**Kick-off: two-axis FPV camera gimbal**

Our customer supplies ready-to-fly kits to a large model-aircraft manufacturer, which reopens its terms every year. They need a pan-and-tilt gimbal with a built-in analogue camera and 5.8 GHz video transmitter, so that the pilot can look around in flight. Plan for 10,000 a year. Kits are repaired in the field, so a failed drive must be replaceable with hand tools, without cutting or soldering wires.

**Function**
- Pan at least 150°. Hung under a fuselage, look straight down and 25° above the horizon.
- Swing 60° within 0.15 s in level flight, and hold aim in a 5 g pull-up.
- Transmit 200 mW on 32 channels, selectable without opening the unit.
- Let an on-screen display be looped into the video.

**Fits to**
- Airframe: four M2 screws on 42 × 20 mm, on a pad of 60 × 35 mm.
- Antenna: SMA, 8 g, centre of mass 25 mm beyond the connector's end.
- Receiver: two servo channels, 4.8 to 6 V, three-contact plugs at 2.54 mm.
- Flight battery: 7 to 26 V, two-contact JST RCY plug.

**Limits, without antenna and leads**
- Nothing beyond 70 mm from the pan axis or 115 mm from the mounting face at any angle.
- Moving parts no wider than 45 mm along the tilt axis, for the fuselage hatch.
- 80 g at most.

**Environment**
- Dry-weather flying. It must also survive being left on in still air at 25 °C.
- In handling and rough landings nothing may break under 50 N rearward on the lens, 20 N sideways on the camera head, or 20 N rearward on the antenna connector. It may be pushed off its aim.

## Design

### What the drives must do

I estimate the camera head at 36 g, with its centre of mass 12 mm ahead of the tilt axis.

- At rest: 0.036 × 9.81 × 0.012 = 0.004 N m.
- In a 5 g pull-up: 0.021 N m. The antenna adds 0.39 N at 52 mm, or 0.020 N m. Together that is at most 0.041 N m.
- Pan carries no gravity load in a pull-up, only inertia. 36 g at 26 mm is 2.4 × 10⁻⁵ kg m². With half as much again for the head's own inertia, reaching 500°/s in 0.02 s takes 0.016 N m.

A 9 g hobby servo gives 0.15 N m stalled, about 0.05 N m lasting, and 500°/s. It takes the receiver's signal directly, and its 180° of travel covers both axes, so each joint is driven 1 to 1. With 0.008 N m on tilt in level flight, it still turns at 500 × (1 − 0.008/0.15) = 473°/s.

The knocks are far larger than the drive loads, and they size the structure.

### Where things go

| Choice | Taken | Alternative, and why it loses |
|---|---|---|
| Transmitter | In the head, over the tilt servo | Behind the pan servo, its 32.8 mm board makes a 51 mm base about 84 mm long; the pad is 60 |
| Tilt servo | Crosswise in the head | Beside a 26 mm head, a servo 27 mm tall gives 53 mm before any cheek; the limit is 45 |
| Yoke | Leaning, tilt axis 13.7 mm ahead of pan | Straight up with the same section, its front edge is hit by about 5 mm when the nose dips 30° |
| Pan support | Plain collar on the base | On the servo shaft alone, 50 N × 30.4 mm on a 4.8 mm shaft with a 1.6 mm hole gives 142 MPa; acetal yields near 65 |

The tilt axis stands 56.7 mm above the mounting face. At 30° down, the lens's lower rim is at 56.7 − 45.3 sin 30° − 7 cos 30° = 28 mm, 4 mm above the box.

### A neck that closes round its bearing

The pan servo stands upright in a box 39.5 × 16.8 mm. A 14.2 mm collar round its gear tower carries a lip of 17.1 × 1.4 mm. The neck runs on the collar with 0.3 mm of diametral play, and on the lip with 0.1 mm above and below. A one-piece neck could not pass its 14.5 mm ledge over that lip, so the yoke splits on the lens's vertical plane.

After about 0.8° of rock, the lip takes a knock as a couple. At the collar's foot, 50 N × 32.7 mm = 1.6 N m. The servo's idler tower cuts the rear of this section and leaves a modulus of about 93 mm³, so the stress is 18 MPa. ABS yields near 40.

An acetal hub takes the torque. Its spline sits on the servo shaft. The neck halves squeeze its rim and blade and wedge a key into each of two notches, so the clamped joint adds no backlash.

### Seven wires through a moving joint

Three wires serve the tilt servo and four carry power and video. The driven side of the tilt axis is full of servo shaft, so the wires use the other side: a hollow journal, 12.4 mm outside and 9.4 mm inside. The widest plug face is 7.62 × 2.54 mm, 8.0 mm on the diagonal, so a servo lead comes out with its plug on.

The wires run down a walled way in the idle cheek and leave behind the neck. A free loop of 70 mm leads to a tie on the flange; the far end of the pan needs 57 mm. The pan servo's lead leaves by a notch in the box that also passes its plug.

### Packing and cooling the head

The head is a 41.2 mm ball running into a cone, 26 mm across its flats. The servo's 20 mm case fills the middle. The transmitter board lies above, the power board below, and the camera board stands in the nose behind an M12 × 0.5 lens.

Boards, lens holder and antenna jack sit in ribs that give 0.04 mm a side as the shells close. The jack is gripped by the skin and again just over its base, which keeps the antenna's leverage off the solder.

The transmitter module turns 1.3 W into heat and signal. Air enters by four gills under the nose (about 53 mm²), passes a finned heat sink and leaves by six vents (about 31 mm²) and the switch window. In still air that is too little, so a thermistor cuts the output to 25 mW at 75 °C. Five switches behind the window give 2⁵ = 32 channels.

The power board converts 6 to 30 V to 5 V behind a diode and a damping resistor. Its 1 A fuse sits in the red wire, 2 mm behind the battery plug: on the board it would leave the whole battery lead unprotected, and a wire chafed through there can start a fire. In its sleeve the fuse is 3 mm thick and passes the 9.4 mm journal. Video goes out on one wire and back on another, so a display can be looped in.

### What each piece is made of

Eight mouldings at 10,000 sets a year, with grips of 0.04 mm that must repeat, call for injection moulds.

| Piece | Material | Process | What it asks of the shape |
|---|---|---|---|
| Base | ABS | Injection moulded | Two short slides under the collar's lip; lead notch open to the bottom |
| Base cover | ABS | Injection moulded | Cored post |
| Pan hub | Acetal | Injection moulded | Gate on a flat, away from the squeezed rim |
| Yoke halves | ABS | Injection moulded | Head room runs out at 5° to the seam |
| Head shells | ABS | Injection moulded | Lens bore, jack hole, window and gills all on the seam |
| Lens holder | ABS, black | Injection moulded, tapped | Cored bore |
| Three boards | FR4 | Etched, reflowed | Edge notches in the two that lie across the head |

Housing walls are 1.5 mm. Bought parts are two servos with the low case (24 mm over the gear tower), lens, transmitter module, heat sink and pad, switch, SMA jack, fuse, plugs and sockets, caps, ties and tapping screws.

### Putting it together and taking it apart

1. Put the pan servo in from below, screw its front ear, tie its lead and fit the cover. The cover's long screw clamps the rear ear.
2. Fit the hub and its centre screw.
3. Screw the tilt servo into the right shell, press in the boards and plug in the short leads.
4. Drop the outer plugs and the fuse through the left shell's journal and close the head.
5. Press the wires into the left yoke half and put it on the journal.
6. Slide this onto collar and hub, and tie the wires.
7. Close the right half, drive its screws, tie the loop to the flange and fit the caps.

Either servo comes out in reverse. Only ties are cut.

### Check against the brief

- **Pan 150°:** met, 170°.
- **Tilt:** met, 90° and 30°. Hung upside down, the camera must turn its picture over; to be tested.
- **60° in 0.15 s:** 0.13 s at running speed, 0.147 s with 0.02 s each for starting and stopping. These and a 4.8 V supply are to be tested; if that slows the swing past the limit, a faster servo is needed.
- **5 g pull-up:** met on estimated masses, 0.041 against 0.05 N m lasting.
- **200 mW, 32 channels:** channels met, by five switches. The module is rated for 200 mW, but it isn't shown that the slipstream keeps its board below the 75 °C cut; the cooling has to be worked out and tested.
- **Display loop, receiver, battery, antenna and airframe fits:** met, with video out and back on separate plugs, two three-contact plugs at 2.54 mm for 4.8 to 6 V, an RCY plug for 6 to 30 V, an SMA jack, and four 2.7 mm holes on 42 × 20 mm.
- **Pad:** met, 51 × 29 mm.
- **Reach and height:** met, 61 and 104 mm with the lens cap on.
- **Width:** met, 40.6 mm.
- **80 g:** 68 g estimated; to be weighed.
- **Dry weather:** met; the head's openings would let rain in.
- **Still air:** protected by the cut to 25 mW; to be tested.
- **Knocks:** not met yet, and to be tested; the servo gears are the likeliest to fail, as set out below. The collar's foot has margin with the camera level. With the lens pointing straight away from the base, 50 N × 78 mm gives 42 MPa there, above yield, so the tilt must slip first. The lip, the neck's ledges and the tilt servo's shaft, which takes about half of a knock on the lens, need a trial load.
- **Drive replacement:** met with a low-case spare; undoing screws and plugs and cutting cable ties frees it, and no wire is cut or soldered.
- **10,000 a year:** suited to the moulds; not costed.

Weak spots:
- The servo gears have no clutch. 20 N at the jack's tip puts 0.52 N m on tilt, and 20 N on the head's side puts 0.27 N m on pan at the tilt axis and nearly 1 N m at the nose, against 0.15 N m stalled. The drives will be forced round and may strip. Each axis needs a slipping coupling between servo spline and yoke, set to let go between the pull-up's 0.041 N m and the 0.15 N m of stall. Its room in the hub and the right cheek, and the wires' slack when it slips past the end of travel, have to be worked out.
- Servos with a case 3 mm taller do not fit.
- The plain bearings have 0.3 mm of play, and the neck can rock about 0.8°; whether this shakes the picture must be tried in flight.

The model below has no slipping couplings yet. They hold up its release.

design.py (build123d, millimetres) builds the pieces and their assembly, and ends with product, the parts list, where each made piece names the folder of its shop programs. Its other words: bodies: what moves as one, the first standing still; joins: how the copies of a body hold; joints: a tree, each at 0 in the pose drawn; cables: drawn only; order: each copy with the way it comes from, and how far; show: about six seconds of the product at work; stands: false if it is held, hung or bolted down; mounted: what a wall, door or bench holds; in_place: wound, tied or threaded where it sits; carries: the load of its use; yearly: how many are made in a year; spec: the ratings, loads, sizes and flows of such a product; drives: what moves each axis; tools: tool points with their payload. Part 1 of 2:

FILE: design.py
"""Two-axis FPV camera gimbal with a 5.8 GHz transmitter in its head."""

from functools import cache
from math import asin, atan2, cos, degrees, hypot, radians, sin, sqrt, tan

from build123d import *


PAN_X = -5.5  # pan axis, from the flange's centre
LEAN = 13.7  # tilt axis, ahead of the pan axis
TILT_Z = 56.7  # tilt axis, above the mounting face
PAN, TILT = 5, 15
PAN_TRAVEL = 85  # each way
TILT_DOWN, TILT_UP = 30, 90  # from level

# Mouldings
WALL = 1.5
DRAFT = 1.5
RIB, RIB_DRAFT = 1.0, 0.6
SHUT_OFF = 5  # degrees from the pull, where a mould shuts steel on steel
GATE_RECESS = 0.7  # room for a gate's vestige, which stands 0.5 at most
RUN_GAP = 0.5  # between head and yoke
CRUSH, LEAD_IN = 0.04, 0.6  # what a gripping rib gives a side as the halves are screwed shut, and the funnel ahead of it

# Tapping screws of 1.7, with their holes and bosses
SCREW_D, SCREW_HEAD = 1.7, (3.2, 1.4)
EAR_SCREW, SHELL_SCREW, COVER_SCREW = 6, 8, 20
PILOT_D, CLEAR_D, SINK_D = 1.35, 2.0, 3.6
PILOT_DEPTH, SCREW_FLOOR = 7.8, 1.8
BOSS_D, SINK_BOSS_D = 3.8, 5.4

# 9 g micro servo with the low case, 24 over its gear tower (the EMAX ES08A's height; an SG90 is 3 too tall).
# z runs along its shaft from its bottom, the body reaches toward +x
SERVO_L, SERVO_W, SERVO_H = 23, 12.2, 20
SERVO_OFFSET = 5.5  # shaft to the middle of the body
EAR_SPAN, EAR_PITCH, EAR_Z, EAR_T = 32, 28, 13.5, 2
EAR_X = (SERVO_OFFSET - EAR_PITCH / 2, SERVO_OFFSET + EAR_PITCH / 2)
TOWER_D, TOWER_TOP, TOWER_PLAY = 11.6, 23.8, 0.1
IDLER_D, IDLER_X, IDLER_TOP = 5.2, 6, 22.3
SPLINE_D, SPLINE_ROOT, SPLINE_TEETH, SPLINE_L = 4.8, 4.3, 20, 3  # micro servo spline, 20 teeth
SHAFT_TOP = 27
SHAFT_SCREW_D, SHAFT_SCREW, SHAFT_PILOT_D, SHAFT_PILOT_DEPTH = 2, 6, 1.6, 5.6  # the centre screw forms its thread and so stays tight
SHAFT_CLEAR_D, SHAFT_SINK_D, SOCKET_FLOOR = 2.3, 4.2, 1.1
LEAD_EXIT = (SERVO_OFFSET - SERVO_L / 2 - 0.5, 0, 4.7)  # in the middle of the end next to the shaft

# Base
FLANGE_L, FLANGE_W, FLANGE_T, FLANGE_R = 51, 29, 2.8, 4
MOUNT_PITCH, MOUNT_D = (42, 20), 2.7  # for the airframe's M2 or M2.5 screws
BOX_L, BOX_W, BOX_H, BOX_R, BOX_EDGE = 39.5, 16.8, 24, 3, 0.8
PAN_SERVO_Z = 2.5
ROOF_Z = PAN_SERVO_Z + SERVO_H + 0.2
POCKET_DEPTH = 1.2  # under the flange
LEAD_NOTCH_X, LEAD_NOTCH_W, LEAD_NOTCH_H = -15.6, 4.2, 11.4  # lets the servo's plug through on edge
LEAD_Z = PAN_SERVO_Z + LEAD_EXIT[2]
COVER_Z, COVER_PLAY, COVER_SINK = 0.3, 0.15, 1.45  # the cover lies behind the mounting face
COVER_END = BOX_L / 2 - WALL - COVER_PLAY
GATE_POCKET_W, GATE_POCKET_H = 3.6, 1.9  # in the rear wall, facing the cover's gate
POST_X, POST_D, REST_X = PAN_X + EAR_X[1], 4.4, -9
POCKET_W = (FLANGE_W - BOX_W) / 2 - WALL - 0.4
POCKET_Y = (BOX_W + POCKET_W) / 2 + 0.4
ANCHOR_X, ANCHOR_BAR, ANCHOR_SLOT = 2, 1.8, (2.4, 1)  # the head's wires are tied to this bar in the far flange

# Yoke: origin on the tilt axis, x to the rear, y up, z out from the seam
NECK_D, NECK_Z = 20.5, 25.2
CHEEK_R, ARM_ANGLE, YOKE_EDGE = 13.3, 49, 1.2
BULB_R, BULB_ARC, BULB_TIP, BULB_ANGLE = 20.3, 42, 7, 55
FRONT_SCREW, REAR_SCREW = (8.4, -23.4), (20.2, -16.5)
YOKE_BOSS_D, SPIGOT_D, SPIGOT_H = 4.2, 3.3, 0.7
WAY_RIB, WAY_SLOTS, WAY_END, WAY_FOOT = 0.9, (1.7, 2.6), 20, 9.5  # wire way in the idle cheek; its slots pinch two and three wires by 0.1
WAY_W = sum(WAY_SLOTS) + WAY_RIB
WAY_TEETH, TOOTH_L = [(11, 14.4), (19, 10.6)], 2  # along the bulb's axis, and their tips from the seam
EXIT_Z, EXIT_H, EXIT_DEPTH = 34.3, 4.2, 2.1  # notch on the seam behind the neck
JOURNAL_D, JOURNAL_BORE, JOURNAL_END, JOURNAL_PLAY = 12.4, 9.4, 15.6, 0.3  # the bore lets the servo's plug through
JOURNAL_MOUTH_R = 1  # at both ends of the bore

# Pan bearing: the neck closes round a collar on the box and takes its lip in a groove
COLLAR_D, COLLAR_LIP_D, COLLAR_LIP_T, COLLAR_FLATS = 14.2, 17.1, 1.4, 15.4
LEDGE_R, LEDGE_T, UPPER_LEDGE_T, COLLAR_FLOAT = (COLLAR_D + JOURNAL_PLAY) / 2, 1.4, 1.75, 0.1
COLLAR_LIP_Z = NECK_Z + LEDGE_T + COLLAR_FLOAT
COLLAR_TOP = COLLAR_LIP_Z + COLLAR_LIP_T
HUB_SEAT_TOP = COLLAR_TOP + COLLAR_FLOAT + UPPER_LEDGE_T + 0.05

# Pan hub, clamped in the neck by its rim and its blade
HUB_Z, HUB_T, HUB_D, HUB_BOSS_D = COLLAR_TOP + 0.3, 1.6, 2 * (LEDGE_R + CRUSH), 7.4
HUB_MOUTH = PAN_SERVO_Z + SHAFT_TOP - SPLINE_L - HUB_Z  # of its socket, from the disc's underside
HUB_KEY_W, HUB_KEY_R, HUB_KEY_TAPER = 2, 5.9, 10
HUB_FLAT = HUB_D / 2 - GATE_RECESS
BLADE_W, BLADE_T = 3.8, 2
BLADE_SEAT = BLADE_T / 2 - CRUSH  # the front bosses, from the seam
YOKE_SCREWS = [(FRONT_SCREW, SCREW_FLOOR + BLADE_SEAT), (REAR_SCREW, SCREW_FLOOR)]  # with their heads' distance from the seam

# Head shells: the same directions as the yoke
HEAD_R, HEAD_HALF, HEAD_EDGE = 20.6, 13, 2
NOSE_X, NOSE_R, NOSE_BORE, NOSE_EDGE = -35, 7.8, 12.4, 0.4
BAND_UP, BAND_HALF, BAND_EDGE, BAND_FADE = 0.9, 5.8, 2, -31
JACK_DISH_X, JACK_DISH_L, JACK_DISH_W, JACK_DISH_FLOOR = -10.4, 8.8, 7.2, HEAD_R - 0.4
WINDOW_X, WINDOW_L, WINDOW_W = 10.9, 4.6, 7
INLET, INLET_D = (-26, 8.6), 2  # breather in the top of the nose
GILL_MIDDLE, GILL_PITCH, GILLS, GILL_L, GILL_W = 5.3, 3, 4, 9, 1.7  # air inlets under the nose, along it from the ball
GILL_DRAFT = 3  # the least for a shut-off, so that the core's blades stay over 1 thick
VENT_R, VENT_START, VENT_PITCH, VENTS, VENT_L, VENT_W = 15, 55, 11, 6, 4, 1.4  # air outlets in the far shoulder
HEAD_SCREWS = [(-19.5, 9.9), (-19.5, -9.9), (16.9, 0)]
LIP_T, LIP_H, LIP_FRONT, LIP_PLAY = 0.9, 0.9, -22, 0.1
TILT_SERVO_Y = -SERVO_H / 2
TILT_SHAFT_END = TILT_SERVO_Y + SHAFT_TOP

# Boards and what they carry
BOARD_T, BOARD_PLAY = 1.0, 0.1
TX_Z, POWER_Z, CAMERA_X = 8, -11.2, -23
BOARD_HALF, SLOT_EDGE, SLOT_L, SLOT_RIB, BOARD_KEY, KEY_DEPTH = 11.25, 9, 12, 1.1, 1.4, 1.6
CRUSH_PITCH, CRUSH_W = 9, 0.9
TX_SHAPE = (-16.3, 10.1, 16.5)  # front edge, half its width, radius of the rear edge
POWER_SHAPE = (-13.5, 9.6, 15.1)
CAMERA_D, CAMERA_SLOT_EDGE, CAMERA_RIB_TOP = 20.8, 7.5, 6.5
BUTTRESS_L, BUTTRESS_Y, VEE_ANGLE = 3.2, 2.2, 25
SADDLE_X = -29.6  # round the lens holder
MODULE_L, MODULE_W, MODULE_H = 12.6, 17, 2.6
PAD_T, PAD_R = 0.2, 1
SINK_L, SINK_H, SINK_BASE, FIN_T, FINS = 13, 4, 1.2, 1.0, 6
FIN_PITCH = (SINK_L - FIN_T) / (FINS - 1)
SWITCH_L, SWITCH_W, SWITCH_H, SWITCH_PITCH = 5.4, 7.9, 2.3, 1.27
SOCKET_FRONT, SOCKET_DEPTH, SOCKET_H, PLUG_OUT, PLUG_IN = 2.6, 4.25, 2.9, 2, 3  # JST SH, 1.0 pitch
TX_SOCKET, POWER_TX_SOCKET, HARNESS_SOCKET = (12.3, 0), (11.2, 0), (0, -1.8)
POWER_CAMERA_SOCKET, CAMERA_SOCKET = (-8, -1.8), (-4.6, -0.6)  # every mouth faces the open side of the right shell

# Lens, M12 x 0.5: six turns are in the holder, and it focuses 1.2 either way from there
LENS_D, LENS_PITCH, LENS_HEAD_D, LENS_HEAD_L = 12, 0.5, 14, 4
LENS_FRONT, LENS_L = -45.3, 16.5
LENS_CAP_D, LENS_CAP_L, LENS_CAP_FACE = 16, 5.8, 1.1
HOLDER_D, HOLDER_L, HOLDER_THREAD = 14.4, 8, 4.5
LUG_R, LUG_D, LUG_H = 7.4, 2.9, 4.3
LUG_SCREW_D, LUG_SCREW, LUG_PILOT_D, LUG_PILOT_DEPTH, LUG_CLEAR_D = 1.4, 4, 1.1, 3.5, 1.6

# SMA jack, 1/4-36 UNS, and its cap
JACK_X, JACK_D, JACK_H, JACK_LEGS = -11, 6.35, 17, 5.08
JACK_THREAD = (5, 15.8)  # from the board
JACK_BODY_D, JACK_BASE_H, JACK_TAIL = 5.4, 1.6, 0.8  # its legs are cropped to this under the board, 1.1 short of the tilt servo
JACK_SADDLE_W, JACK_SADDLE_FOOT = 8.2, 0.6
JACK_CAP_D, JACK_CAP_Z, JACK_CAP_L = 8, 20.2, 11.4
CAP_GRIP = 0.16  # a side, for the lens cap too

# Leads
WIRE_D, BOARD_WIRE_D = 0.9, 0.7  # 28 and 30 AWG
TIE_W, TIE_T, TIE_HEAD, TIE_HEAD_H = 1.8, 0.8, 3.2, 2.4  # miniature cable tie
BUNDLE, RIBBON = (4 * WIRE_D + 0.1, 2 * WIRE_D), (3 * WIRE_D + 0.1, WIRE_D + 0.1)  # the head's seven wires, and the pan servo's three
ANCHORED = (ANCHOR_BAR + 0.2, FLANGE_T - POCKET_DEPTH + BUNDLE[0])  # the seven on edge, with the flange's bar
CONTACT_PITCH, HOUSING_L = 2.54, 14
POWER_PLUG_L, POWER_PLUG_W, POWER_PLUG_T = 18.4, 6.8, 3.8  # JST RCY
FUSE_D, FUSE_L, FUSE_TAIL = 3, 12, 2  # in its shrink sleeve, and the red wire between it and the battery plug

UP = (Align.CENTER, Align.CENTER, Align.MIN)


# ---------------------------------------------------------------- shared outlines and bodies


def nose_angle(radius, x, r):
    """Half angle of the cone that leaves a ball of that radius and has the radius r at x."""
    return asin(radius / hypot(x, r)) - atan2(r, -x)


CONE = nose_angle(HEAD_R, NOSE_X, NOSE_R)
UNDER_NOSE = Rot(0, 0, -degrees(CONE)) * Pos(-GILL_MIDDLE, -HEAD_R)
HEAD_WEBS = (90 + degrees(CONE), -90 - degrees(CONE), 0)  # from each boss to the nearest wall


def cone_radius(radius, x, angle=CONE):
    return (radius + x * sin(angle)) / cos(angle)


def teardrop(radius, front, angle=CONE):
    """Side view of a ball that runs into the nose cone."""
    x, y, tip = -radius * sin(angle), radius * cos(angle), cone_radius(radius, front, angle)
    with BuildSketch() as outline:
        with BuildLine():
            Polyline((x, y), (front, tip), (front, -tip), (x, -y))
            ThreePointArc((x, -y), (radius, 0), (x, y))
        make_face()
    return outline.sketch


def half_drop(radius, front, angle=CONE):
    """The teardrop turned about the lens axis, on one side of the seam."""
    with BuildPart() as drop:
        with BuildSketch():
            add(teardrop(radius, front, angle))
            split(bisect_by=Plane.ZX)
        revolve(axis=Axis.X, revolution_arc=180)
    return drop.part


def head_body(inset):
    """Half of the head without its band, so much inside the skin."""
    with BuildPart() as body:
        add(half_drop(HEAD_R - inset, NOSE_X + inset))
        split(bisect_by=Plane.XY.offset(HEAD_HALF - inset), keep=Keep.BOTTOM)
        fillet(body.faces().filter_by(Plane.XY).sort_by(Axis.Z)[-1].edges(), HEAD_EDGE - inset)
        if not inset:
            fillet(body.faces().filter_by(Plane.YZ).edges().filter_by(GeomType.CIRCLE), NOSE_EDGE)
    return body.part


@cache
def head_skin():
    """Half of the head with the raised band that runs round it and fades toward the nose."""
    fade = nose_angle(HEAD_R + BAND_UP, BAND_FADE, cone_radius(HEAD_R, BAND_FADE))
    with BuildPart() as band:
        add(half_drop(HEAD_R + BAND_UP, BAND_FADE - 2, fade))
        split(bisect_by=Plane.XY.offset(BAND_HALF), keep=Keep.BOTTOM)
        fillet(band.faces().filter_by(Plane.XY).sort_by(Axis.Z)[-1].edges().filter_by(GeomType.LINE, reverse=True), BAND_EDGE)
    with BuildPart() as skin:
        add(head_body(0))
        add(band.part)
    return skin.part


def head_openings():
    """The lens bore, the hole that clamps the antenna jack in its dish, the window over the channel switch and the air inlets, all on the seam."""
    above = Plane.XZ.offset(-HEAD_R - 2)
    with BuildPart() as openings:
        with BuildSketch(above):
            with Locations((JACK_DISH_X, 0)):
                SlotOverall(JACK_DISH_L, JACK_DISH_W)
        extrude(amount=10.5)
        split(bisect_by=Plane((0, 0, 0), z_dir=(-sin(CONE), cos(CONE), 0)).offset(JACK_DISH_FLOOR))
        with BuildSketch(above):
            with Locations((JACK_X, 0)):
                Circle(JACK_D / 2 - CRUSH)
            with Locations((WINDOW_X, 0)):
                Trapezoid(WINDOW_L + 0.3, WINDOW_W, 88)
            fillet(vertices().filter_by(lambda v: v.X > 0), 0.4)
        extrude(amount=10.5)
        with BuildSketch(Plane.YZ.offset(NOSE_X - 1)):
            Circle(NOSE_BORE / 2)
        extrude(amount=WALL + 1.5)
        with BuildSketch():  # they face the slipstream
            with Locations(UNDER_NOSE):
                with GridLocations(GILL_PITCH, 0, GILLS, 1):
                    Rectangle(GILL_W, 4 * WALL)
        extrude(amount=GILL_L / 2, taper=GILL_DRAFT)
    return openings.part


def head_vents():
    """Slots beside the heat sink, round the rim of the far cheek."""
    with BuildPart() as vents:
        with BuildSketch(Plane.XY.offset(HEAD_HALF / 2)):
            with PolarLocations(VENT_R, VENTS, VENT_START, VENTS * VENT_PITCH):
                SlotOverall(VENT_L, VENT_W)
        extrude(amount=HEAD_HALF / 2 + 1, taper=-RIB_DRAFT)
    return vents.part


def lip_outline(play):
    """The lip along the seam; it stops short of the nose and of the openings."""
    with BuildSketch() as lip:
        add(teardrop(HEAD_R - WALL + LIP_T + play, LIP_FRONT - play))
        add(teardrop(HEAD_R - WALL - 1.5 * play, NOSE_X + WALL), mode=Mode.SUBTRACT)
        with Locations((JACK_DISH_X, HEAD_R)):
            Rectangle(JACK_DISH_L + 2.4 - 4 * play, HEAD_R, mode=Mode.SUBTRACT)
        with Locations(UNDER_NOSE):
            Rectangle(GILLS * GILL_PITCH + 1 - 4 * play, 4 * WALL, mode=Mode.SUBTRACT)
        if not play:
            with Locations((WINDOW_X, HEAD_R)):
                Rectangle(WINDOW_L + 1.6, HEAD_R, mode=Mode.SUBTRACT)
    return lip.sketch


def screw_bosses(places, diameter, toward):
    """Bosses that stand on the seam, each tied to the wall by a web that points that way."""
    with BuildPart() as bosses:
        with BuildSketch():
            with Locations(*places):
                Circle(diameter / 2)
        extrude(amount=BULB_R, taper=-RIB_DRAFT)
        with BuildSketch():
            for place, angle in zip(places, toward):
                with Locations(Location(place, angle)):
                    Rectangle(4.5, 1.4 * RIB, align=(Align.MIN, Align.CENTER))
        extrude(amount=BULB_R, taper=-RIB_DRAFT)
    return bosses.part


def pilot_holes(places, mouth=0.0, depth=PILOT_DEPTH):
    """Cored holes for tapping screws, at their size half way down, each with a lead-in."""
    draft = depth / 2 * tan(radians(RIB_DRAFT))
    with BuildPart() as holes:
        with Locations(*[(x, y, mouth) for x, y in places]):
            Cone(PILOT_D / 2 + draft, PILOT_D / 2 - draft, depth, align=UP)
            Cone(PILOT_D / 2 + 0.3, PILOT_D / 2 - 0.1, 0.4, align=UP)
    return holes.part


def sunk_holes(places, floor=SCREW_FLOOR, clear=CLEAR_D, sink=SINK_D):
    """Clearance holes, counterbored from the outside of a shell."""
    with BuildPart() as holes:
        with BuildSketch():
            with Locations(*places):
                Circle(clear / 2)
        extrude(amount=floor)
        with BuildSketch(Plane.XY.offset(floor)):
            with Locations(*places):
                Circle(sink / 2)
        extrude(amount=BULB_R, taper=-RIB_DRAFT)
    return holes.part


def tower_outline():
    """The keyhole that takes a servo's gear towers."""
    with BuildSketch() as keyhole:
        Circle(TOWER_D / 2 + TOWER_PLAY)
        with Locations((IDLER_X, 0)):
            Circle(IDLER_D / 2 + 2 * TOWER_PLAY)
    return keyhole.sketch


def spline_outline(play=0.0):
    steps = 4 * SPLINE_TEETH
    radii = [(SPLINE_D if k % 4 < 2 else SPLINE_ROOT) / 2 + play for k in range(steps)]
    turns = [radians(360 / SPLINE_TEETH * (k // 4 + (-0.1, 0.1, 0.4, 0.6)[k % 4])) for k in range(steps)]
    with BuildSketch() as spline:
        Polygon(*[(r * cos(t), r * sin(t)) for r, t in zip(radii, turns)], align=None)
    return spline.sketch


def spline_socket(mouth):
    """The room for a servo's spline, with a lead-in."""
    with BuildPart() as socket:
        with BuildSketch(Plane.XY.offset(mouth)):
            add(spline_outline(0.01))
        extrude(amount=SPLINE_L)
        with Locations((0, 0, mouth)):
            Cone(SPLINE_D / 2 + 0.1, SPLINE_ROOT / 2 - 0.1, 0.45, align=UP)
    return socket.part


def funnel(gap, mouth, length):
    """The room for a board's edge: a slot along x that opens out toward the seam."""
    with BuildPart() as slot:
        with BuildSketch(Plane.YZ):
            half = [(gap / 2 + 2 * LEAD_IN, mouth - LEAD_IN), (gap / 2, mouth + LEAD_IN), (gap / 2, HEAD_HALF)]
            Polygon(*half, *[(-y, z) for y, z in reversed(half)], align=None)
        extrude(amount=length / 2, both=True)
    return slot.part


def shelf_slot():
    """Takes the side of a board that lies across the head: two pairs of crush ribs grip it, a pointed key enters its notch."""
    gap, key, tip = BOARD_T + 2 * BOARD_PLAY, BOARD_KEY / 2 - BOARD_PLAY, BOARD_HALF - KEY_DEPTH + 0.25
    with BuildPart() as slot:
        with BuildSketch(Plane.XY.offset(SLOT_EDGE)):
            Rectangle(SLOT_L, gap + 2 * SLOT_RIB)
        extrude(amount=HEAD_HALF - 1 - SLOT_EDGE, taper=-RIB_DRAFT)
        add(funnel(gap, SLOT_EDGE, SLOT_L + 1), mode=Mode.SUBTRACT)
        with BuildSketch(Plane.XY.offset(SLOT_EDGE + LEAD_IN / 2)):
            with GridLocations(CRUSH_PITCH, 0, 2, 1):
                Rectangle(CRUSH_W, gap + 2 * LEAD_IN)
        extrude(amount=HEAD_HALF - 1.5 - SLOT_EDGE)
        add(funnel(BOARD_T - 2 * CRUSH, SLOT_EDGE + LEAD_IN / 2, SLOT_L + 1), mode=Mode.SUBTRACT)
        with BuildSketch(Plane.XZ):
            half = [(key - 0.35, tip), (key, tip + LEAD_IN), (key, HEAD_HALF - 1.2)]
            Polygon(*half, *[(-x, z) for x, z in reversed(half)], align=None)
        extrude(amount=gap / 2 + LEAD_IN, both=True)
    return slot.part


def camera_seat():
    """Half of the camera's clamp. A saddle grips the lens holder's front and a vee its lug, which keeps it upright;
    the board is gripped between the vee's rib and two buttresses, which bear a knock on the lens."""
    middle, lug, vee = CAMERA_X - BOARD_T / 2, LUG_D / 2 - CRUSH, radians(VEE_ANGLE)
    seat = HOLDER_D / 2 - (CAMERA_X - BOARD_T - SADDLE_X) * tan(radians(RIB_DRAFT)) - CRUSH
    with BuildPart() as ribs:
        with BuildSketch(Plane.XY.offset(CAMERA_SLOT_EDGE)):
            with Locations((middle, 0)):
                Rectangle(BOARD_T / 2 + SLOT_RIB, 2 * CAMERA_RIB_TOP, align=(Align.MAX, Align.CENTER))
                with GridLocations(0, 2 * BUTTRESS_Y, 1, 2):
                    Rectangle(BOARD_T / 2 + BUTTRESS_L, RIB, align=(Align.MIN, Align.CENTER))
        extrude(amount=4.5, taper=-RIB_DRAFT)
        with Locations(Location((middle, 0, 0), 90)):
            add(funnel(BOARD_T - 2 * CRUSH, CAMERA_SLOT_EDGE, HEAD_R), mode=Mode.SUBTRACT)
        with BuildSketch(Plane.YZ.offset(middle)):
            half = [((lug - rise * sin(vee)) / cos(vee), LUG_R + rise) for rise in (0, LUG_D / 2 + 0.2)]
            Polygon(*half, *[(-y, z) for y, z in reversed(half)], align=None)
        extrude(amount=-LUG_H, mode=Mode.SUBTRACT)
        with BuildSketch():
            with Locations((SADDLE_X, seat)):
                Trapezoid(1.5 * RIB, 1.8, 82, rotation=180, align=(Align.CENTER, Align.MAX))
        revolve(axis=Axis.X, revolution_arc=180)
    return ribs.part


def jack_saddle():
    """Grips the antenna jack just over its base; with the hole in the skin it takes the antenna's leverage off the board."""
    over_base = TX_Z + BOARD_T + JACK_BASE_H + 0.2
    with BuildPart() as saddle:
        with BuildSketch(Plane.XY.offset(JACK_SADDLE_FOOT)):
            with Locations((JACK_X, over_base + RIB / 2)):
                Rectangle(JACK_SADDLE_W, RIB)
        extrude(amount=HEAD_HALF - 1 - JACK_SADDLE_FOOT, taper=-RIB_DRAFT)
        with BuildSketch(Plane.ZX.offset(over_base - RIB)):
            with Locations((0, JACK_X)):
                Circle(JACK_BODY_D / 2 - CRUSH)
        extrude(amount=3 * RIB, mode=Mode.SUBTRACT)
    return saddle.part


@cache
def head_ribs():
    """What holds the boards, the camera and the antenna jack, alike in both shells."""
    with BuildPart() as ribs:
        with Locations(*[(0, z + BOARD_T / 2) for z in (TX_Z, POWER_Z)]):
            add(shelf_slot())
        add(camera_seat())
        add(jack_saddle())
    return ribs.part


def bulb(inset):
    """Half of the yoke's egg: a ball round the tilt axis that tapers down into the neck."""
    ball, arc, tip = BULB_R - inset, BULB_ARC - inset, BULB_TIP - inset
    end = sqrt((arc - tip) ** 2 - (arc - ball) ** 2)
    turn = atan2(end, arc - ball)
    meet = (arc * sin(turn), ball - arc + arc * cos(turn))
    with BuildPart() as egg:
        with BuildSketch():
            with BuildLine():
                RadiusArc((-ball, 0), (0, ball), ball)
                RadiusArc((0, ball), meet, arc)
                RadiusArc(meet, (end + tip, 0), tip)
                Line((end + tip, 0), (-ball, 0))
            make_face()
        revolve(axis=Axis.X, revolution_arc=180)
    return egg.part.rotate(Axis.Z, -BULB_ANGLE)


def yoke_body(inset):
    """Half of the yoke before the head's room is cut, so much inside the skin."""
    with BuildPart() as arm:
        with BuildSketch(Plane.XY.rotated((0, 0, -ARM_ANGLE))):
            SlotCenterPoint((BULB_ARC / 2, 0), (0, 0), 2 * (CHEEK_R - inset))
        extrude(amount=BULB_R + 1, taper=DRAFT)
        add(bulb(inset), mode=Mode.INTERSECT)
        if not inset:
            sides = [f for f in arm.faces() if f.geom_type in (GeomType.PLANE, GeomType.CONE) and f.center().Z > 1]
            dome = [e for f in arm.faces() if f.geom_type not in (GeomType.PLANE, GeomType.CONE) for e in f.edges()]
            fillet([e for f in sides for e in f.edges() if e in dome], YOKE_EDGE)
    shoulder = Plane(Rot(0, 0, -ARM_ANGLE) * Pos(0, CHEEK_R - inset, 0) * Rot(DRAFT - 90, 0, 0))
    with BuildPart() as neck:
        with BuildSketch(Plane.XZ.offset(TILT_Z - NECK_Z - inset)):
            with Locations((LEAN, 0)):
                Circle(NECK_D / 2 - inset)
        extrude(amount=-TILT_Z)
        split(bisect_by=shoulder, keep=Keep.BOTTOM)
        if not inset:
            fillet(neck.faces().filter_by(GeomType.PLANE).sort_by(Axis.Y)[-1].edges(), YOKE_EDGE)
        split(bisect_by=Plane.XY)
    with BuildPart() as body:
        add(arm.part)
        add(neck.part)
    return body.part


def head_sweep():
    """The room in which the head turns; it runs out straight to the seam, at the lean of a shut-off."""
    ball, band, step, flat = HEAD_R + RUN_GAP, HEAD_R + BAND_UP + RUN_GAP, BAND_HALF, HEAD_HALF + RUN_GAP
    on = lambda r, z: (sqrt(r * r - z * z), z)
    lean = radians(SHUT_OFF)
    foot, tangent = (band / cos(lean) + tan(lean), -1), on(band, band * sin(lean))
    with BuildPart() as sweep:
        with BuildSketch(Plane.XZ.rotated((0, 0, 120))) as section:
            with BuildLine():
                Polyline(on(ball, flat), (0, flat), (0, -1), foot, tangent)
                RadiusArc(tangent, on(band, step), -band)
                Line(on(band, step), on(ball, step + 0.9))
                RadiusArc(on(ball, step + 0.9), on(ball, flat), -ball)
            make_face()
            fillet(section.vertices().group_by(Axis.Y)[-1].sort_by(Axis.X)[-1], HEAD_EDGE + RUN_GAP)
        revolve(axis=Axis.Z)
    return sweep.part


def hub_key(grow=0.0):
    """A wedge that points at the pan axis from +y."""
    with BuildSketch() as key:
        with Locations((0, HUB_KEY_R - grow)):
            half = [(HUB_KEY_W / 2 + (rise - grow) * tan(radians(HUB_KEY_TAPER)), rise) for rise in (0, 2)]
            Polygon(*half, *[(-x, y) for x, y in reversed(half)], align=None)
    return key.sketch


def hub_seat():
    """The neck's mouth and the groove for the collar's lip, turned about the pan axis; the upper ledge grips the hub."""
    wall, low, high = NECK_D / 2 - WALL, COLLAR_LIP_Z - COLLAR_FLOAT, COLLAR_TOP + COLLAR_FLOAT
    steps = [(0, NECK_Z - 1), (NECK_D / 2 + 1, NECK_Z - 1), (NECK_D / 2 + 1, NECK_Z + 0.12), (LEDGE_R, NECK_Z), (LEDGE_R, low - 0.04), (wall, low),
             (wall, high), (LEDGE_R, high + 0.04), (LEDGE_R, high + UPPER_LEDGE_T), (wall, HUB_SEAT_TOP), (0, HUB_SEAT_TOP)]
    with BuildPart() as seat:
        with BuildSketch():
            Polygon(*[(LEAN + r, z - TILT_Z) for r, z in reversed(steps)], align=None)
        revolve(axis=Axis((LEAN, 0, 0), (0, 1, 0)))
        with BuildSketch(Plane((LEAN, HUB_Z - TILT_Z, 0), x_dir=(1, 0, 0), z_dir=(0, -1, 0))):
            add(hub_key())
        extrude(amount=HUB_Z - high - UPPER_LEDGE_T + 0.1, mode=Mode.SUBTRACT)
    return seat.part


def yoke_half(inner):
    """The hollow half yoke with that piece's bosses standing in it."""
    with BuildPart() as room:
        add(yoke_body(WALL))
        split(bisect_by=Plane.ZX.offset(HUB_SEAT_TOP - TILT_Z))
        add(inner, mode=Mode.SUBTRACT)
    with BuildPart() as half:
        add(yoke_body(0))
        add(room.part, mode=Mode.SUBTRACT)
        add(hub_seat(), mode=Mode.SUBTRACT)
        add(head_sweep(), mode=Mode.SUBTRACT)
    return half.part


def yoke_bosses(diameter):
    """The front bosses meet the hub's blade before the seam is shut."""
    with BuildPart() as bosses:
        with Locations((0, 0, BLADE_SEAT)):
            add(screw_bosses([FRONT_SCREW], diameter, [180]))
        add(screw_bosses([REAR_SCREW], diameter, [0]))
    return bosses.part


def on_bulb_axis(along, across=0.0):
    return Rot(0, 0, -BULB_ANGLE) * Pos(along, across)


def box_body(inset, top, edge=0.4):
    with BuildPart() as box:
        with BuildSketch():
            RectangleRounded(BOX_L - 2 * inset, BOX_W - 2 * inset, BOX_R - inset)
        extrude(amount=top, taper=DRAFT)
        fillet(box.faces().filter_by(Plane.XY).sort_by(Axis.Z)[-1].edges(), edge)
    return box.part


def lead_notch(play=0.0, height=LEAD_NOTCH_H):
    """The pan servo's lead leaves here; the notch is open to the bottom and needs no slide."""
    with BuildPart() as notch:
        with BuildSketch():
            with Locations((LEAD_NOTCH_X, BOX_W / 2 - 1.7)):
                Rectangle(LEAD_NOTCH_W - 2 * play, 4.4 - 2 * play)
        extrude(amount=height, taper=3)
    return notch.part


def tower_room():
    """The room for the pan servo's gear towers in the roof and the collar."""
    with BuildPart() as room:
        with BuildSketch(Plane.XY.offset(ROOF_Z)):
            with Locations((PAN_X, 0)):
                add(tower_outline())
        extrude(amount=PAN_SERVO_Z + IDLER_TOP + 0.2 - ROOF_Z, taper=1)
        with BuildSketch(Plane.XY.offset(ROOF_Z)):
            with Locations((PAN_X, 0)):
                Circle(TOWER_D / 2 + TOWER_PLAY)
        extrude(amount=COLLAR_TOP + 0.2 - ROOF_Z, taper=1)
    return room.part


def wire_exit():
    """The notch by which the head's wires leave the neck; they are laid in from the seam, and it opens out so that they bend round no edge."""
    with BuildPart() as notch:
        for radius, flare in ((LEDGE_R, 0), (NECK_D / 2 - WALL / 2 - 0.2, 0), (NECK_D / 2 + 0.3, 0.8)):
            with BuildSketch(Plane.YZ.offset(LEAN + radius)) as outline:
                with Locations((EXIT_Z - TILT_Z, 0)):
                    Trapezoid(EXIT_H + 2 * (flare + LEAD_IN), EXIT_DEPTH + flare, 75, align=(Align.CENTER, Align.MIN))
                fillet(outline.vertices().group_by(Axis.Y)[-1], WIRE_D / 2)
        loft(ruled=True)
    return notch.part


# ---------------------------------------------------------------- moulded pieces


def pan_collar():
    """Stands round the servo's gear tower. The lip's flats lie within the box's sides, so that two short slides form it."""
    stem, lip = COLLAR_D / 2, COLLAR_LIP_D / 2
    with BuildPart() as collar:
        with BuildSketch(Plane.XZ.shift_origin((PAN_X, 0, 0))):
            Polygon((0, ROOF_Z + 0.5), (stem, ROOF_Z + 0.5), (stem, COLLAR_LIP_Z - 0.04), (lip - 0.3, COLLAR_LIP_Z), (lip, COLLAR_LIP_Z + 0.3), (lip, COLLAR_TOP - 0.3),
                    (lip - 0.3, COLLAR_TOP), (0, COLLAR_TOP), align=None)
        revolve(axis=Axis((PAN_X, 0, 0), (0, 0, 1)))
        Box(BOX_L, COLLAR_FLATS, 2 * COLLAR_TOP, align=UP, mode=Mode.INTERSECT)
    return collar.part


def make_base():
    ears = [(PAN_X + x, 0) for x in EAR_X]
    boss_foot = PAN_SERVO_Z + EAR_Z + EAR_T
    with BuildPart() as base:
        add(box_body(0, BOX_H, BOX_EDGE))
        with BuildSketch():
            RectangleRounded(FLANGE_L, FLANGE_W, FLANGE_R)
        extrude(amount=FLANGE_T, taper=DRAFT)
        fillet(base.faces().filter_by(Plane.XY).sort_by(Axis.Z)[1].edges(), 0.4)
        with BuildSketch():
            with GridLocations(*MOUNT_PITCH, 2, 2):
                Circle(MOUNT_D / 2)
        extrude(amount=FLANGE_T, mode=Mode.SUBTRACT)
        # The collar is the pan axis's journal, on silicone grease; its lip takes a knock off the servo's shaft once the neck has rocked 0.8 degrees
        add(pan_collar())
        add(box_body(WALL, ROOF_Z), mode=Mode.SUBTRACT)
        add(tower_room(), mode=Mode.SUBTRACT)
        # Bosses for the servo's ears, webbed to the end walls
        with BuildSketch(Plane.XY.offset(boss_foot)):
            with Locations(*ears):
                Circle(BOSS_D / 2)
        extrude(amount=ROOF_Z - boss_foot, taper=-RIB_DRAFT)
        with BuildSketch(Plane.XY.offset(boss_foot)):
            with GridLocations(EAR_PITCH + 5, 0, 2, 1):
                Rectangle(3.4, RIB)
        extrude(amount=ROOF_Z - boss_foot + 0.2, taper=-RIB_DRAFT)
        add(pilot_holes(ears, boss_foot, ROOF_Z - boss_foot), mode=Mode.SUBTRACT)
        # Pockets keep the flange's wall even
        with BuildSketch():
            with GridLocations(0, 2 * POCKET_Y, 1, 2):
                RectangleRounded(MOUNT_PITCH[0] - 6, POCKET_W, 1)
            with GridLocations((BOX_L + FLANGE_L) / 2 - WALL + 0.4, 0, 2, 1):
                RectangleRounded((FLANGE_L - BOX_L) / 2 - WALL - 0.4, MOUNT_PITCH[1] - 6, 1)
        extrude(amount=POCKET_DEPTH, taper=5, mode=Mode.SUBTRACT)
        # Two slots for the tie that anchors the head's wires; its strap lies in the pocket
        with BuildSketch():
            with Locations((ANCHOR_X, POCKET_Y)):
                with GridLocations(0, ANCHOR_BAR + ANCHOR_SLOT[1], 1, 2):
                    Rectangle(*ANCHOR_SLOT)
        extrude(amount=FLANGE_T, mode=Mode.SUBTRACT)
        add(lead_notch(), mode=Mode.SUBTRACT)
        # A pocket in the rear wall takes the vestige of the cover's gate
        with BuildSketch():
            with Locations((COVER_END, 0)):
                RectangleRounded(2 * GATE_RECESS, GATE_POCKET_W, 0.4)
        extrude(amount=GATE_POCKET_H, taper=DRAFT, mode=Mode.SUBTRACT)
    return base.part


def make_base_cover():
    """Shuts the box. Its post clamps the servo's rear ear, its rib stops on the servo's bottom and its tongue fills the notch up to the lead."""
    post, beside_servo = PAN_SERVO_Z + EAR_Z - COVER_Z, Plane.YZ.offset(POST_X - POST_D / 2 - 0.1)
    with BuildPart() as foot:
        with BuildSketch():
            with Locations((POST_X, 0)):
                Circle(SINK_BOSS_D / 2 + 0.3)
        extrude(amount=COVER_SINK + WALL, taper=3)
        split(bisect_by=beside_servo)
    with BuildPart() as tongue:
        add(lead_notch(COVER_PLAY, LEAD_Z - 1 - COVER_Z))
        with BuildSketch(Plane.XY.offset(WALL)):
            Rectangle(BOX_L, BOX_W - 2 * WALL)
        extrude(amount=LEAD_NOTCH_H, taper=-RIB_DRAFT, mode=Mode.SUBTRACT)
    with BuildPart() as cover:
        add(box_body(WALL + COVER_PLAY, WALL))
        add(foot.part)
        add(tongue.part)
        with BuildSketch():
            with Locations((REST_X, 0)):
                Rectangle(RIB, SERVO_W / 2)
        extrude(amount=PAN_SERVO_Z - 0.2 - COVER_Z, taper=RIB_DRAFT)
        with BuildSketch():
            with Locations((POST_X, 0)):
                Circle(POST_D / 2)
        extrude(amount=post, taper=RIB_DRAFT)
        with BuildSketch():
            with Locations((POST_X, 0)):
                Circle(SINK_D / 2)
        extrude(amount=COVER_SINK, taper=DRAFT, mode=Mode.SUBTRACT)
        with BuildSketch(Plane.XY.offset(COVER_SINK)):
            with Locations((POST_X, 0)):
                Circle(CLEAR_D / 2 + 0.1)
        extrude(amount=post, taper=RIB_DRAFT, mode=Mode.SUBTRACT)
    return cover.part


def make_pan_hub():
    """Drives the yoke from the pan servo's spline. The neck's halves squeeze its rim and its forked blade and wedge a key into each notch;
    it finds its own height before they are screwed shut, so that it doesn't strain against the collar."""
    screw = Vector(FRONT_SCREW[0] - LEAN, 0, TILT_Z + FRONT_SCREW[1] - HUB_Z)
    with BuildPart() as hub:
        Cylinder(HUB_D / 2, HUB_T, align=UP)
        chamfer(hub.edges().filter_by(GeomType.CIRCLE).sort_by(Axis.Z)[-1], 0.3)
        # The gate lies on this flat, at the neck's seam, where the rim isn't squeezed
        split(bisect_by=Plane.YZ.offset(HUB_FLAT), keep=Keep.BOTTOM)
        with BuildSketch():
            with PolarLocations(0, 2):
                add(hub_key(0.2))
        extrude(amount=HUB_T, mode=Mode.SUBTRACT)
        with BuildSketch() as boss:
            Circle(HUB_BOSS_D / 2)
        extrude(amount=HUB_MOUTH + SPLINE_L + SOCKET_FLOOR, taper=DRAFT)
        extrude(boss.sketch, amount=HUB_MOUTH, taper=DRAFT)
        with BuildSketch(Plane.XY.shift_origin((screw.X, 0, 0)).offset(screw.Z)) as blade:
            Rectangle(BLADE_W, BLADE_T)
        extrude(amount=BOSS_D / 2 - 0.3, taper=RIB_DRAFT)
        extrude(blade.sketch, amount=HUB_T - 0.3 - screw.Z)
        with BuildSketch(Plane.XZ):
            with Locations((screw.X, screw.Z + CLEAR_D)):
                SlotCenterToCenter(2 * CLEAR_D, CLEAR_D, rotation=90)
        extrude(amount=BLADE_T, both=True, mode=Mode.SUBTRACT)
        add(spline_socket(HUB_MOUTH), mode=Mode.SUBTRACT)
        Cylinder(SHAFT_CLEAR_D / 2, SPLINE_L + SOCKET_FLOOR, align=UP, mode=Mode.SUBTRACT)
    return hub.part


def make_left_yoke():
    """The idle cheek: a ring for the head's journal, open where the wires go down the arm between two walls."""
    mouth = HEAD_HALF + RUN_GAP + 0.1
    with BuildPart() as inner:
        with BuildSketch(Plane.XY.offset(mouth)):
            Circle(JOURNAL_D / 2 + 1.3)
        extrude(amount=BULB_R - mouth, taper=-RIB_DRAFT)
        with BuildSketch(Plane.XY.offset(WAY_FOOT)):
            with Locations(on_bulb_axis(JOURNAL_D / 2 + 0.2)):
                Rectangle(WAY_END - JOURNAL_D / 2, WAY_W + 2 * RIB + 0.1, align=(Align.MIN, Align.CENTER))
        extrude(amount=BULB_R - WAY_FOOT, taper=-RIB_DRAFT)
        with BuildSketch(Plane.XY.offset(mouth)):
            Circle((JOURNAL_D + JOURNAL_PLAY) / 2)
        extrude(amount=BULB_R - mouth, taper=RIB_DRAFT, mode=Mode.SUBTRACT)
        with Locations((0, 0, mouth)):
            Cone(JOURNAL_D / 2 + 0.4, JOURNAL_D / 2 - 0.1, 0.5, align=UP, mode=Mode.SUBTRACT)
        with BuildSketch(Plane.XY.offset(WAY_FOOT)):
            with Locations(on_bulb_axis(0)):
                Rectangle(WAY_END + 2, WAY_W + 0.1, align=(Align.MIN, Align.CENTER))
        extrude(amount=BULB_R - WAY_FOOT, taper=RIB_DRAFT, mode=Mode.SUBTRACT)
        # The wires are pressed in beside these teeth, which keep them on the cheek and off the turning head
        for along, tip in WAY_TEETH:
            with BuildSketch(Plane.XY.offset(tip)):
                with Locations(on_bulb_axis(along, (WAY_SLOTS[0] - WAY_SLOTS[1]) / 2)):
                    RectangleRounded(TOOTH_L, WAY_RIB, 0.3)
            tooth = extrude(amount=BULB_R - tip, taper=-RIB_DRAFT, mode=Mode.PRIVATE)
            add(tooth.fillet(0.25, tooth.faces().sort_by(Axis.Z)[0].edges()))
        add(yoke_bosses(YOKE_BOSS_D))
    with BuildPart() as yoke:
        add(yoke_half(inner.part))
        # The rear boss ends in a spigot that locates the other half and bears its screw's pull
        with BuildSketch():
            with Locations(REAR_SCREW):
                Circle(SPIGOT_D / 2)
        extrude(amount=-SPIGOT_H)
        for place, mouth in ((FRONT_SCREW, BLADE_SEAT), (REAR_SCREW, -SPIGOT_H)):
            add(pilot_holes([place], mouth, PILOT_DEPTH - mouth), mode=Mode.SUBTRACT)
    return yoke.part


def make_right_yoke():
    """The driven cheek, with the socket for the tilt servo's spline, the screws and the wires' exit."""
    mouth = TILT_SHAFT_END - SPLINE_L
    with BuildPart() as inner:
        with BuildSketch(Plane.XY.offset(mouth)):
            Circle(HUB_BOSS_D / 2)
        extrude(amount=BULB_R - mouth, taper=-RIB_DRAFT)
        add(yoke_bosses(SINK_BOSS_D))
    with BuildPart() as yoke:
        add(yoke_half(inner.part))
        add(spline_socket(mouth), mode=Mode.SUBTRACT)
        add(sunk_holes([(0, 0)], TILT_SHAFT_END + SOCKET_FLOOR, SHAFT_CLEAR_D, SHAFT_SINK_D), mode=Mode.SUBTRACT)
        for place, floor in YOKE_SCREWS:
            add(sunk_holes([place], floor), mode=Mode.SUBTRACT)
        with Locations(REAR_SCREW):
            Cylinder(SPIGOT_D / 2 + 0.1, SPIGOT_H, align=UP, mode=Mode.SUBTRACT)
        add(wire_exit(), mode=Mode.SUBTRACT)
        mirror(about=Plane.XY, mode=Mode.REPLACE)
    return yoke.part


def head_half(inner):
    """The hollow half head with its board slots and that piece's bosses standing in it."""
    with BuildPart() as room:
        add(head_body(WALL))
        add(head_ribs(), mode=Mode.SUBTRACT)
        add(inner, mode=Mode.SUBTRACT)
    with BuildPart() as half:
        add(head_skin())
        add(room.part, mode=Mode.SUBTRACT)
        add(head_openings(), mode=Mode.SUBTRACT)
    return half.part


def make_left_shell():
    with BuildPart() as shell:
        add(head_half(screw_bosses(HEAD_SCREWS, BOSS_D, HEAD_WEBS)))
        add(pilot_holes(HEAD_SCREWS), mode=Mode.SUBTRACT)
        with BuildSketch():
            add(lip_outline(0))
        extrude(amount=-LIP_H)
        # The hollow journal that carries the wires; it runs in the idle cheek on silicone grease
        with Locations((0, 0, HEAD_HALF)):
            Cylinder(JOURNAL_D / 2, JOURNAL_END - HEAD_HALF, align=UP)
        chamfer(shell.edges().filter_by(GeomType.CIRCLE).sort_by(Axis.Z)[-1], 0.3)
        with BuildSketch(Plane.XY.offset(HEAD_HALF - WALL)):
            Circle(JOURNAL_BORE / 2)
        extrude(amount=JOURNAL_END, taper=RIB_DRAFT, mode=Mode.SUBTRACT)
        fillet(shell.edges(Select.LAST).filter_by(GeomType.CIRCLE), JOURNAL_MOUTH_R)
    return shell.part


def make_right_shell():
    ears, ear_face = [(-x, 0) for x in EAR_X], TILT_SERVO_Y + EAR_Z + EAR_T
    with BuildPart() as inner:
        add(screw_bosses(HEAD_SCREWS, SINK_BOSS_D, HEAD_WEBS))
        with BuildSketch(Plane.XY.offset(ear_face)):
            with Locations(*ears):
                Circle(BOSS_D / 2)
        extrude(amount=HEAD_HALF - ear_face, taper=-RIB_DRAFT)
    with BuildPart() as shell:
        add(head_half(inner.part))
        add(sunk_holes(HEAD_SCREWS), mode=Mode.SUBTRACT)
        add(pilot_holes(ears, ear_face, HEAD_HALF - WALL - ear_face), mode=Mode.SUBTRACT)
        with BuildSketch():
            add(lip_outline(LIP_PLAY))
        extrude(amount=LIP_H + LIP_PLAY, mode=Mode.SUBTRACT)
        with BuildSketch(Plane.XY.offset(HEAD_HALF - WALL)):
            add(tower_outline(), rotation=180)
        extrude(amount=WALL, mode=Mode.SUBTRACT)
        with Locations((*INLET, 1)):
            Cylinder(INLET_D / 2, HEAD_HALF, align=UP, mode=Mode.SUBTRACT)
        # Air enters under the nose, rises past the boards and the heat sink and leaves by these vents and the window
        add(head_vents(), mode=Mode.SUBTRACT)
        mirror(about=Plane.XY, mode=Mode.REPLACE)
    return shell.part


def make_lens_holder(bore=LENS_D - LENS_PITCH, tapped=True):
    """M12 x 0.5 lens mount on the camera board; stock ones, with holes 18 or 20 apart, are too wide for the nose."""
    with BuildPart() as holder:
        with BuildSketch():
            Circle(HOLDER_D / 2)
        extrude(amount=HOLDER_L, taper=RIB_DRAFT)
        with BuildSketch():
            SlotCenterToCenter(2 * LUG_R, LUG_D, rotation=90)
        extrude(amount=LUG_H, taper=RIB_DRAFT)
        with BuildSketch():
            Circle(bore / 2)
        extrude(amount=HOLDER_L, taper=0 if tapped else RIB_DRAFT, mode=Mode.SUBTRACT)
        with GridLocations(0, 2 * LUG_R, 1, 2):
            Cylinder(LUG_PILOT_D / 2, LUG_PILOT_DEPTH, align=UP, mode=Mode.SUBTRACT)
        if tapped:
            with Locations((0, 0, HOLDER_L - HOLDER_THREAD)):
                Cylinder(LENS_D / 2, HOLDER_THREAD, align=UP, mode=Mode.SUBTRACT)
    return holder.part


# ---------------------------------------------------------------- boards


def shelf_outline(front, front_half, rear_radius):
    """A board that lies across the head; a notch in each side takes a shell's key."""
    rear = sqrt(rear_radius**2 - BOARD_HALF**2)
    with BuildSketch() as outline:
        with BuildLine():
            Polyline((rear, BOARD_HALF), (front + 4, BOARD_HALF), (front, front_half), (front, -front_half), (front + 4, -BOARD_HALF), (rear, -BOARD_HALF))
            ThreePointArc((rear, -BOARD_HALF), (rear_radius, 0), (rear, BOARD_HALF))
        make_face()
        with GridLocations(0, 2 * BOARD_HALF, 1, 2):
            SlotOverall(2 * KEY_DEPTH, BOARD_KEY, rotation=90, mode=Mode.SUBTRACT)
    return outline.sketch


def make_transmitter_board():
    with BuildPart() as board:
        with BuildSketch():
            add(shelf_outline(*TX_SHAPE))
            with Locations((JACK_X, 0)):
                Circle(0.75, mode=Mode.SUBTRACT)
                with GridLocations(JACK_LEGS, JACK_LEGS, 2, 2):
                    Circle(0.85, mode=Mode.SUBTRACT)
        extrude(amount=BOARD_T)
    return board.part


def make_power_board():
    with BuildPart() as board:
        with BuildSketch():
            add(shelf_outline(*POWER_SHAPE))
        extrude(amount=BOARD_T)
    return board.part


def make_camera_board():
    with BuildPart() as board:
        with BuildSketch():
            Circle(CAMERA_D / 2)
            with GridLocations(0, 2 * LUG_R, 1, 2):
                Circle(LUG_CLEAR_D / 2, mode=Mode.SUBTRACT)
        extrude(amount=BOARD_T)
    return board.part


# ---------------------------------------------------------------- bought parts


def make_servo_case():
    with BuildPart() as case:
        with BuildSketch():
            with Locations((SERVO_OFFSET, 0)):
                RectangleRounded(SERVO_L, SERVO_W, 0.8)
        extrude(amount=SERVO_H)
        with BuildSketch(*[Plane.XY.offset(z) for z in (LEAD_EXIT[2] - 1.1, EAR_Z - 1)]):  # seams of the three-part case
            with Locations((SERVO_OFFSET, 0)):
                Rectangle(SERVO_L + 1, SERVO_W + 1)
                RectangleRounded(SERVO_L - 0.3, SERVO_W - 0.3, 0.7, mode=Mode.SUBTRACT)
        extrude(amount=0.2, mode=Mode.SUBTRACT)
        with BuildSketch(Plane.XY.offset(EAR_Z)):
            with Locations((SERVO_OFFSET, 0)):
                RectangleRounded(EAR_SPAN, SERVO_W - 0.4, 1)
                with GridLocations(EAR_PITCH, 0, 2, 1):
                    Circle(CLEAR_D / 2, mode=Mode.SUBTRACT)
        extrude(amount=EAR_T)
        with Locations((0, 0, SERVO_H)):
            Cylinder(TOWER_D / 2, TOWER_TOP - SERVO_H, align=UP)
            Cylinder(SPLINE_D / 2 + 0.03, TOWER_TOP - SERVO_H, align=UP, mode=Mode.SUBTRACT)
        chamfer(case.faces().sort_by(Axis.Z)[-1].outer_wire().edges(), 0.4)
        with Locations((IDLER_X, 0, SERVO_H)):
            Cylinder(IDLER_D / 2, IDLER_TOP - SERVO_H, align=UP)
        with Locations(LEAD_EXIT):
            Box(0.6, 3.4, 1.6, align=(Align.MIN, Align.CENTER, Align.CENTER))
        with Locations((SERVO_OFFSET, 0)):
            with GridLocations(SERVO_L - 3.2, SERVO_W - 3.2, 2, 2):
                Cylinder(1, 0.5, align=UP, mode=Mode.SUBTRACT)
    return case.part


def make_servo_output():
    with BuildPart() as shaft:
        with Locations((0, 0, SERVO_H)):
            Cylinder(SPLINE_D / 2, SHAFT_TOP - SPLINE_L - SERVO_H, align=UP)
        with BuildSketch(Plane.XY.offset(SHAFT_TOP - SPLINE_L)):
            add(spline_outline())
        extrude(amount=SPLINE_L)
        with Locations((0, 0, SHAFT_TOP - SHAFT_PILOT_DEPTH)):
            Cylinder(SHAFT_PILOT_D / 2, SHAFT_PILOT_DEPTH, align=UP, mode=Mode.SUBTRACT)
    return shaft.part


def make_tapping_screw(d, length, head_d, head_h):
    point = 0.8 * d
    with BuildPart() as screw:
        with BuildSketch(Plane.XZ) as section:
            Polygon((0, -length), (d / 2 - 0.4 * point, -length), (d / 2, point - length), (d / 2, 0), (head_d / 2, 0), (head_d / 2, head_h), (0, head_h), align=None)
            fillet(section.vertices().group_by(Axis.Y)[-1].sort_by(Axis.X)[-1], head_h / 2)
        revolve(axis=Axis.Z)
        with BuildSketch(Plane.XY.offset(head_h)):
            with PolarLocations(0, 2, angular_range=180):
                Rectangle(head_d / 2, d / 4)
        extrude(amount=-head_h / 2, mode=Mode.SUBTRACT)
    return screw.part

def make_lens():
    """Stands on its rear end."""
    with BuildPart() as lens:
        Cylinder(LENS_D / 2, LENS_L, align=UP)
        with Locations((0, 0, LENS_L - LENS_HEAD_L)):
            Cylinder(LENS_HEAD_D / 2, LENS_HEAD_L, align=UP)
        chamfer(lens.faces().sort_by(Axis.Z)[-1].edges() + lens.faces().sort_by(Axis.Z)[0].edges(), 0.3)
        with Locations((0, 0, LENS_L - 1.2)):
            Cone(4, 5.8, 1.2, align=UP, mode=Mode.SUBTRACT)
        with BuildSketch(Plane.XZ.shift_origin((0, 0, LENS_L - 1.2))):  # front glass
            with BuildLine():
                Polyline((0, 0.9), (0, 0), (3.8, 0))
                RadiusArc((3.8, 0), (0, 0.9), -8.5)
            make_face()
        revolve(axis=Axis.Z)
    return lens.part


def make_lens_cap():
    """Stands on its open end; grips the lens's head."""
    r, bore, floor = LENS_CAP_D / 2, LENS_HEAD_D / 2 - CAP_GRIP, LENS_CAP_L - LENS_CAP_FACE
    with BuildPart() as cap:
        with BuildSketch(Plane.XZ):
            Polygon((bore + 0.3, 0), (r + 0.05, 0), (r - 0.1, LENS_CAP_L - 0.2), (r - 0.3, LENS_CAP_L), (r - 0.8, LENS_CAP_L),
                    (r - 1, LENS_CAP_L - 0.2), (0, LENS_CAP_L - 0.2), (0, floor), (bore, floor), (bore, floor - 2.8), (bore + 0.1, 0.5), align=None)
        revolve(axis=Axis.Z)
    return cap.part


def make_jack_cap():
    """Stands on its open end; grips the jack's thread."""
    r, bore, crown = JACK_CAP_D / 2, JACK_D / 2 - CAP_GRIP, 1.8
    with BuildPart() as cap:
        with BuildSketch(Plane.XZ) as section:
            Polygon((bore + 0.2, 0), (r, 0), (r, JACK_CAP_L - crown), (0.9, JACK_CAP_L), (0, JACK_CAP_L), (0, JACK_CAP_L - 1), (0.7, JACK_CAP_L - 1),
                    (bore, JACK_CAP_L - crown - 0.6), (bore, 0.5), align=None)
            fillet([v for v in section.vertices() if v.X > 0.1 and v.Y > JACK_CAP_L / 2], 1.2)
        revolve(axis=Axis.Z)
    return cap.part


def make_sma_jack():
    with BuildPart() as jack:
        Box(JACK_D + 0.1, JACK_D + 0.1, JACK_BASE_H, align=UP)
        Cylinder(JACK_BODY_D / 2, JACK_H, align=UP)
        with BuildSketch():  # the insulator stands back from the board round the pin
            Circle(2.05)
            Circle(0.63, mode=Mode.SUBTRACT)
        extrude(amount=0.2, mode=Mode.SUBTRACT)
        with Locations((0, 0, JACK_THREAD[0])):
            Cylinder(JACK_D / 2, JACK_THREAD[1] - JACK_THREAD[0], align=UP)
        with Locations((0, 0, JACK_H - 1.9)):
            Cylinder(2.3, 1.9, align=UP, mode=Mode.SUBTRACT)
        with Locations((0, 0, JACK_H - 4.5)):
            Cylinder(0.47, 3, align=UP, mode=Mode.SUBTRACT)
        with BuildSketch():
            Circle(0.63)
            with GridLocations(JACK_LEGS, JACK_LEGS, 2, 2):
                Rectangle(1, 1)
        extrude(amount=-BOARD_T - JACK_TAIL)
    return jack.part


def make_transmitter_module():
    with BuildPart() as module:
        Box(MODULE_L, MODULE_W, 0.8, align=UP)
        with BuildSketch():
            RectangleRounded(MODULE_L - 0.4, MODULE_W - 2, 0.5)
        extrude(amount=MODULE_H)
    return module.part


def make_heat_sink():
    """Its fins run with the air."""
    with BuildPart() as sink:
        with BuildSketch(Plane.YZ) as profile:
            Rectangle(SINK_L, SINK_BASE, align=(Align.CENTER, Align.MIN))
            with GridLocations(FIN_PITCH, 0, FINS, 1):
                Rectangle(FIN_T, SINK_H, align=(Align.CENTER, Align.MIN))
            fillet([v for v in profile.vertices() if v.Y > 0.1], 0.4)
        extrude(amount=SINK_L / 2, both=True)
    return sink.part


def make_thermal_pad():
    with BuildPart() as pad:
        with BuildSketch():
            RectangleRounded(SINK_L, SINK_L, PAD_R)
        extrude(amount=PAD_T)
    return pad.part


def make_channel_switch():
    with BuildPart() as switch:
        Box(SWITCH_L, SWITCH_W, SWITCH_H, align=UP)
        with Locations((0, 0, SWITCH_H - 0.5)):
            with GridLocations(0, SWITCH_PITCH, 1, 5):
                Box(2.4, 0.8, 0.5, align=UP, mode=Mode.SUBTRACT)
                with Locations((0.7, 0, 0)):
                    Box(0.8, 0.6, 0.5, align=UP)
    return switch.part


def make_socket(ways):
    """Side entry, its mouth toward -y."""
    with BuildPart() as socket:
        with Locations((0, -SOCKET_FRONT, 0)):
            Box(ways + 2, SOCKET_DEPTH, SOCKET_H, align=(Align.CENTER, Align.MIN, Align.MIN))
        with Locations((0, -SOCKET_FRONT, SOCKET_H / 2)):
            Box(ways + 1, PLUG_IN, 1.9, align=(Align.CENTER, Align.MIN, Align.CENTER), mode=Mode.SUBTRACT)
    return socket.part


def make_plug(ways):
    """As it sits in its socket."""
    with BuildPart() as plug:
        with Locations((0, -SOCKET_FRONT, SOCKET_H / 2)):
            Box(ways + 1.04, PLUG_IN, 1.94, align=(Align.CENTER, Align.MIN, Align.CENTER))
            Box(ways + 2, PLUG_OUT, 2.6, align=(Align.CENTER, Align.MAX, Align.CENTER))
    return plug.part


def make_contact_housing(ways):
    """Wires enter at x = 0; a window over each contact's latch."""
    with BuildPart() as housing:
        Box(HOUSING_L, ways * CONTACT_PITCH, CONTACT_PITCH, align=(Align.MIN, Align.CENTER, Align.CENTER))
        if ways > 1:  # two bevelled edges key a servo plug
            chamfer(housing.edges().filter_by(Axis.X).group_by(Axis.Z)[0], 0.6)
        with GridLocations(0, CONTACT_PITCH, 1, ways):
            with Locations((HOUSING_L - 2, 0, 0)):
                Box(4, 1, 1, mode=Mode.SUBTRACT)
            with Locations((HOUSING_L - 5.5, 0, CONTACT_PITCH / 2)):
                Box(2, 1.5, 1, mode=Mode.SUBTRACT)
    return housing.part


def make_power_plug():
    """Wires enter at x = 0."""
    with BuildPart() as plug:
        Box(POWER_PLUG_L, POWER_PLUG_W - 0.6, POWER_PLUG_T - 0.4, align=(Align.MIN, Align.CENTER, Align.CENTER))
        with Locations((POWER_PLUG_L / 2, 0, 0)):
            Box(POWER_PLUG_L / 2, POWER_PLUG_W, POWER_PLUG_T, align=(Align.MIN, Align.CENTER, Align.CENTER))
        with Locations((POWER_PLUG_L, 0, 0)):
            Box(POWER_PLUG_L - 2, POWER_PLUG_W - 1.2, POWER_PLUG_T - 1.2, mode=Mode.SUBTRACT)
        with Locations((POWER_PLUG_L, 0, POWER_PLUG_T / 2)):  # the groove that marks its polarity
            Box(POWER_PLUG_L / 2.5, 0.8, 0.5, mode=Mode.SUBTRACT)
        with GridLocations(0, CONTACT_PITCH, 1, 2):
            Box(0.6, 1.9, 2.2, mode=Mode.SUBTRACT)
    return plug.part


def make_fuse():
    """In its shrink sleeve; the wire from the head enters at x = 0."""
    with BuildPart() as fuse:
        with BuildSketch(Plane.YZ):
            Circle(FUSE_D / 2)
        extrude(amount=FUSE_L)
        chamfer(fuse.edges().filter_by(GeomType.CIRCLE), 0.5)
    return fuse.part


def make_cable_tie(width, thickness):
    """Drawn tight round wires that run along z, its tail cut off; the head lies toward -y."""
    with BuildPart() as tie:
        with BuildSketch():
            RectangleRounded(width + 2 * TIE_T, thickness + 2 * TIE_T, TIE_T + 0.3)
        extrude(amount=-TIE_W)
        with Locations((0, -thickness / 2, 0)):
            Box(TIE_HEAD, TIE_HEAD_H, TIE_HEAD, align=(Align.CENTER, Align.MAX, Align.MAX))
        with BuildSketch():
            RectangleRounded(width, thickness, 0.3)
        extrude(amount=-TIE_HEAD, mode=Mode.SUBTRACT)
    return tie.part


# ---------------------------------------------------------------- places

WORLD = Location()
PAN_AXIS = Pos(PAN_X, 0, 0) * Rot(0, 0, PAN)
YOKE = PAN_AXIS * Pos(-LEAN, 0, TILT_Z)
HEAD = YOKE * Rot(0, TILT, 0)
SIDE = Rot(90, 0, 0)  # stands a shell up from its seam
FROM_RIGHT = Rot(-90, 0, 0)
FORWARD = Rot(0, -90, 0)
CROSSWISE = Location(Plane((0, TILT_SERVO_Y, 0), x_dir=(-1, 0, 0), z_dir=(0, 1, 0)))
PAN_SERVO = Pos(PAN_X, 0, PAN_SERVO_Z)
TILT_SERVO = HEAD * CROSSWISE
TX = HEAD * Pos(0, 0, TX_Z)
POWER = HEAD * Pos(0, 0, POWER_Z)
CAMERA = HEAD * Pos(CAMERA_X, 0, 0) * FORWARD
UNDER = Rot(0, 180, 0)
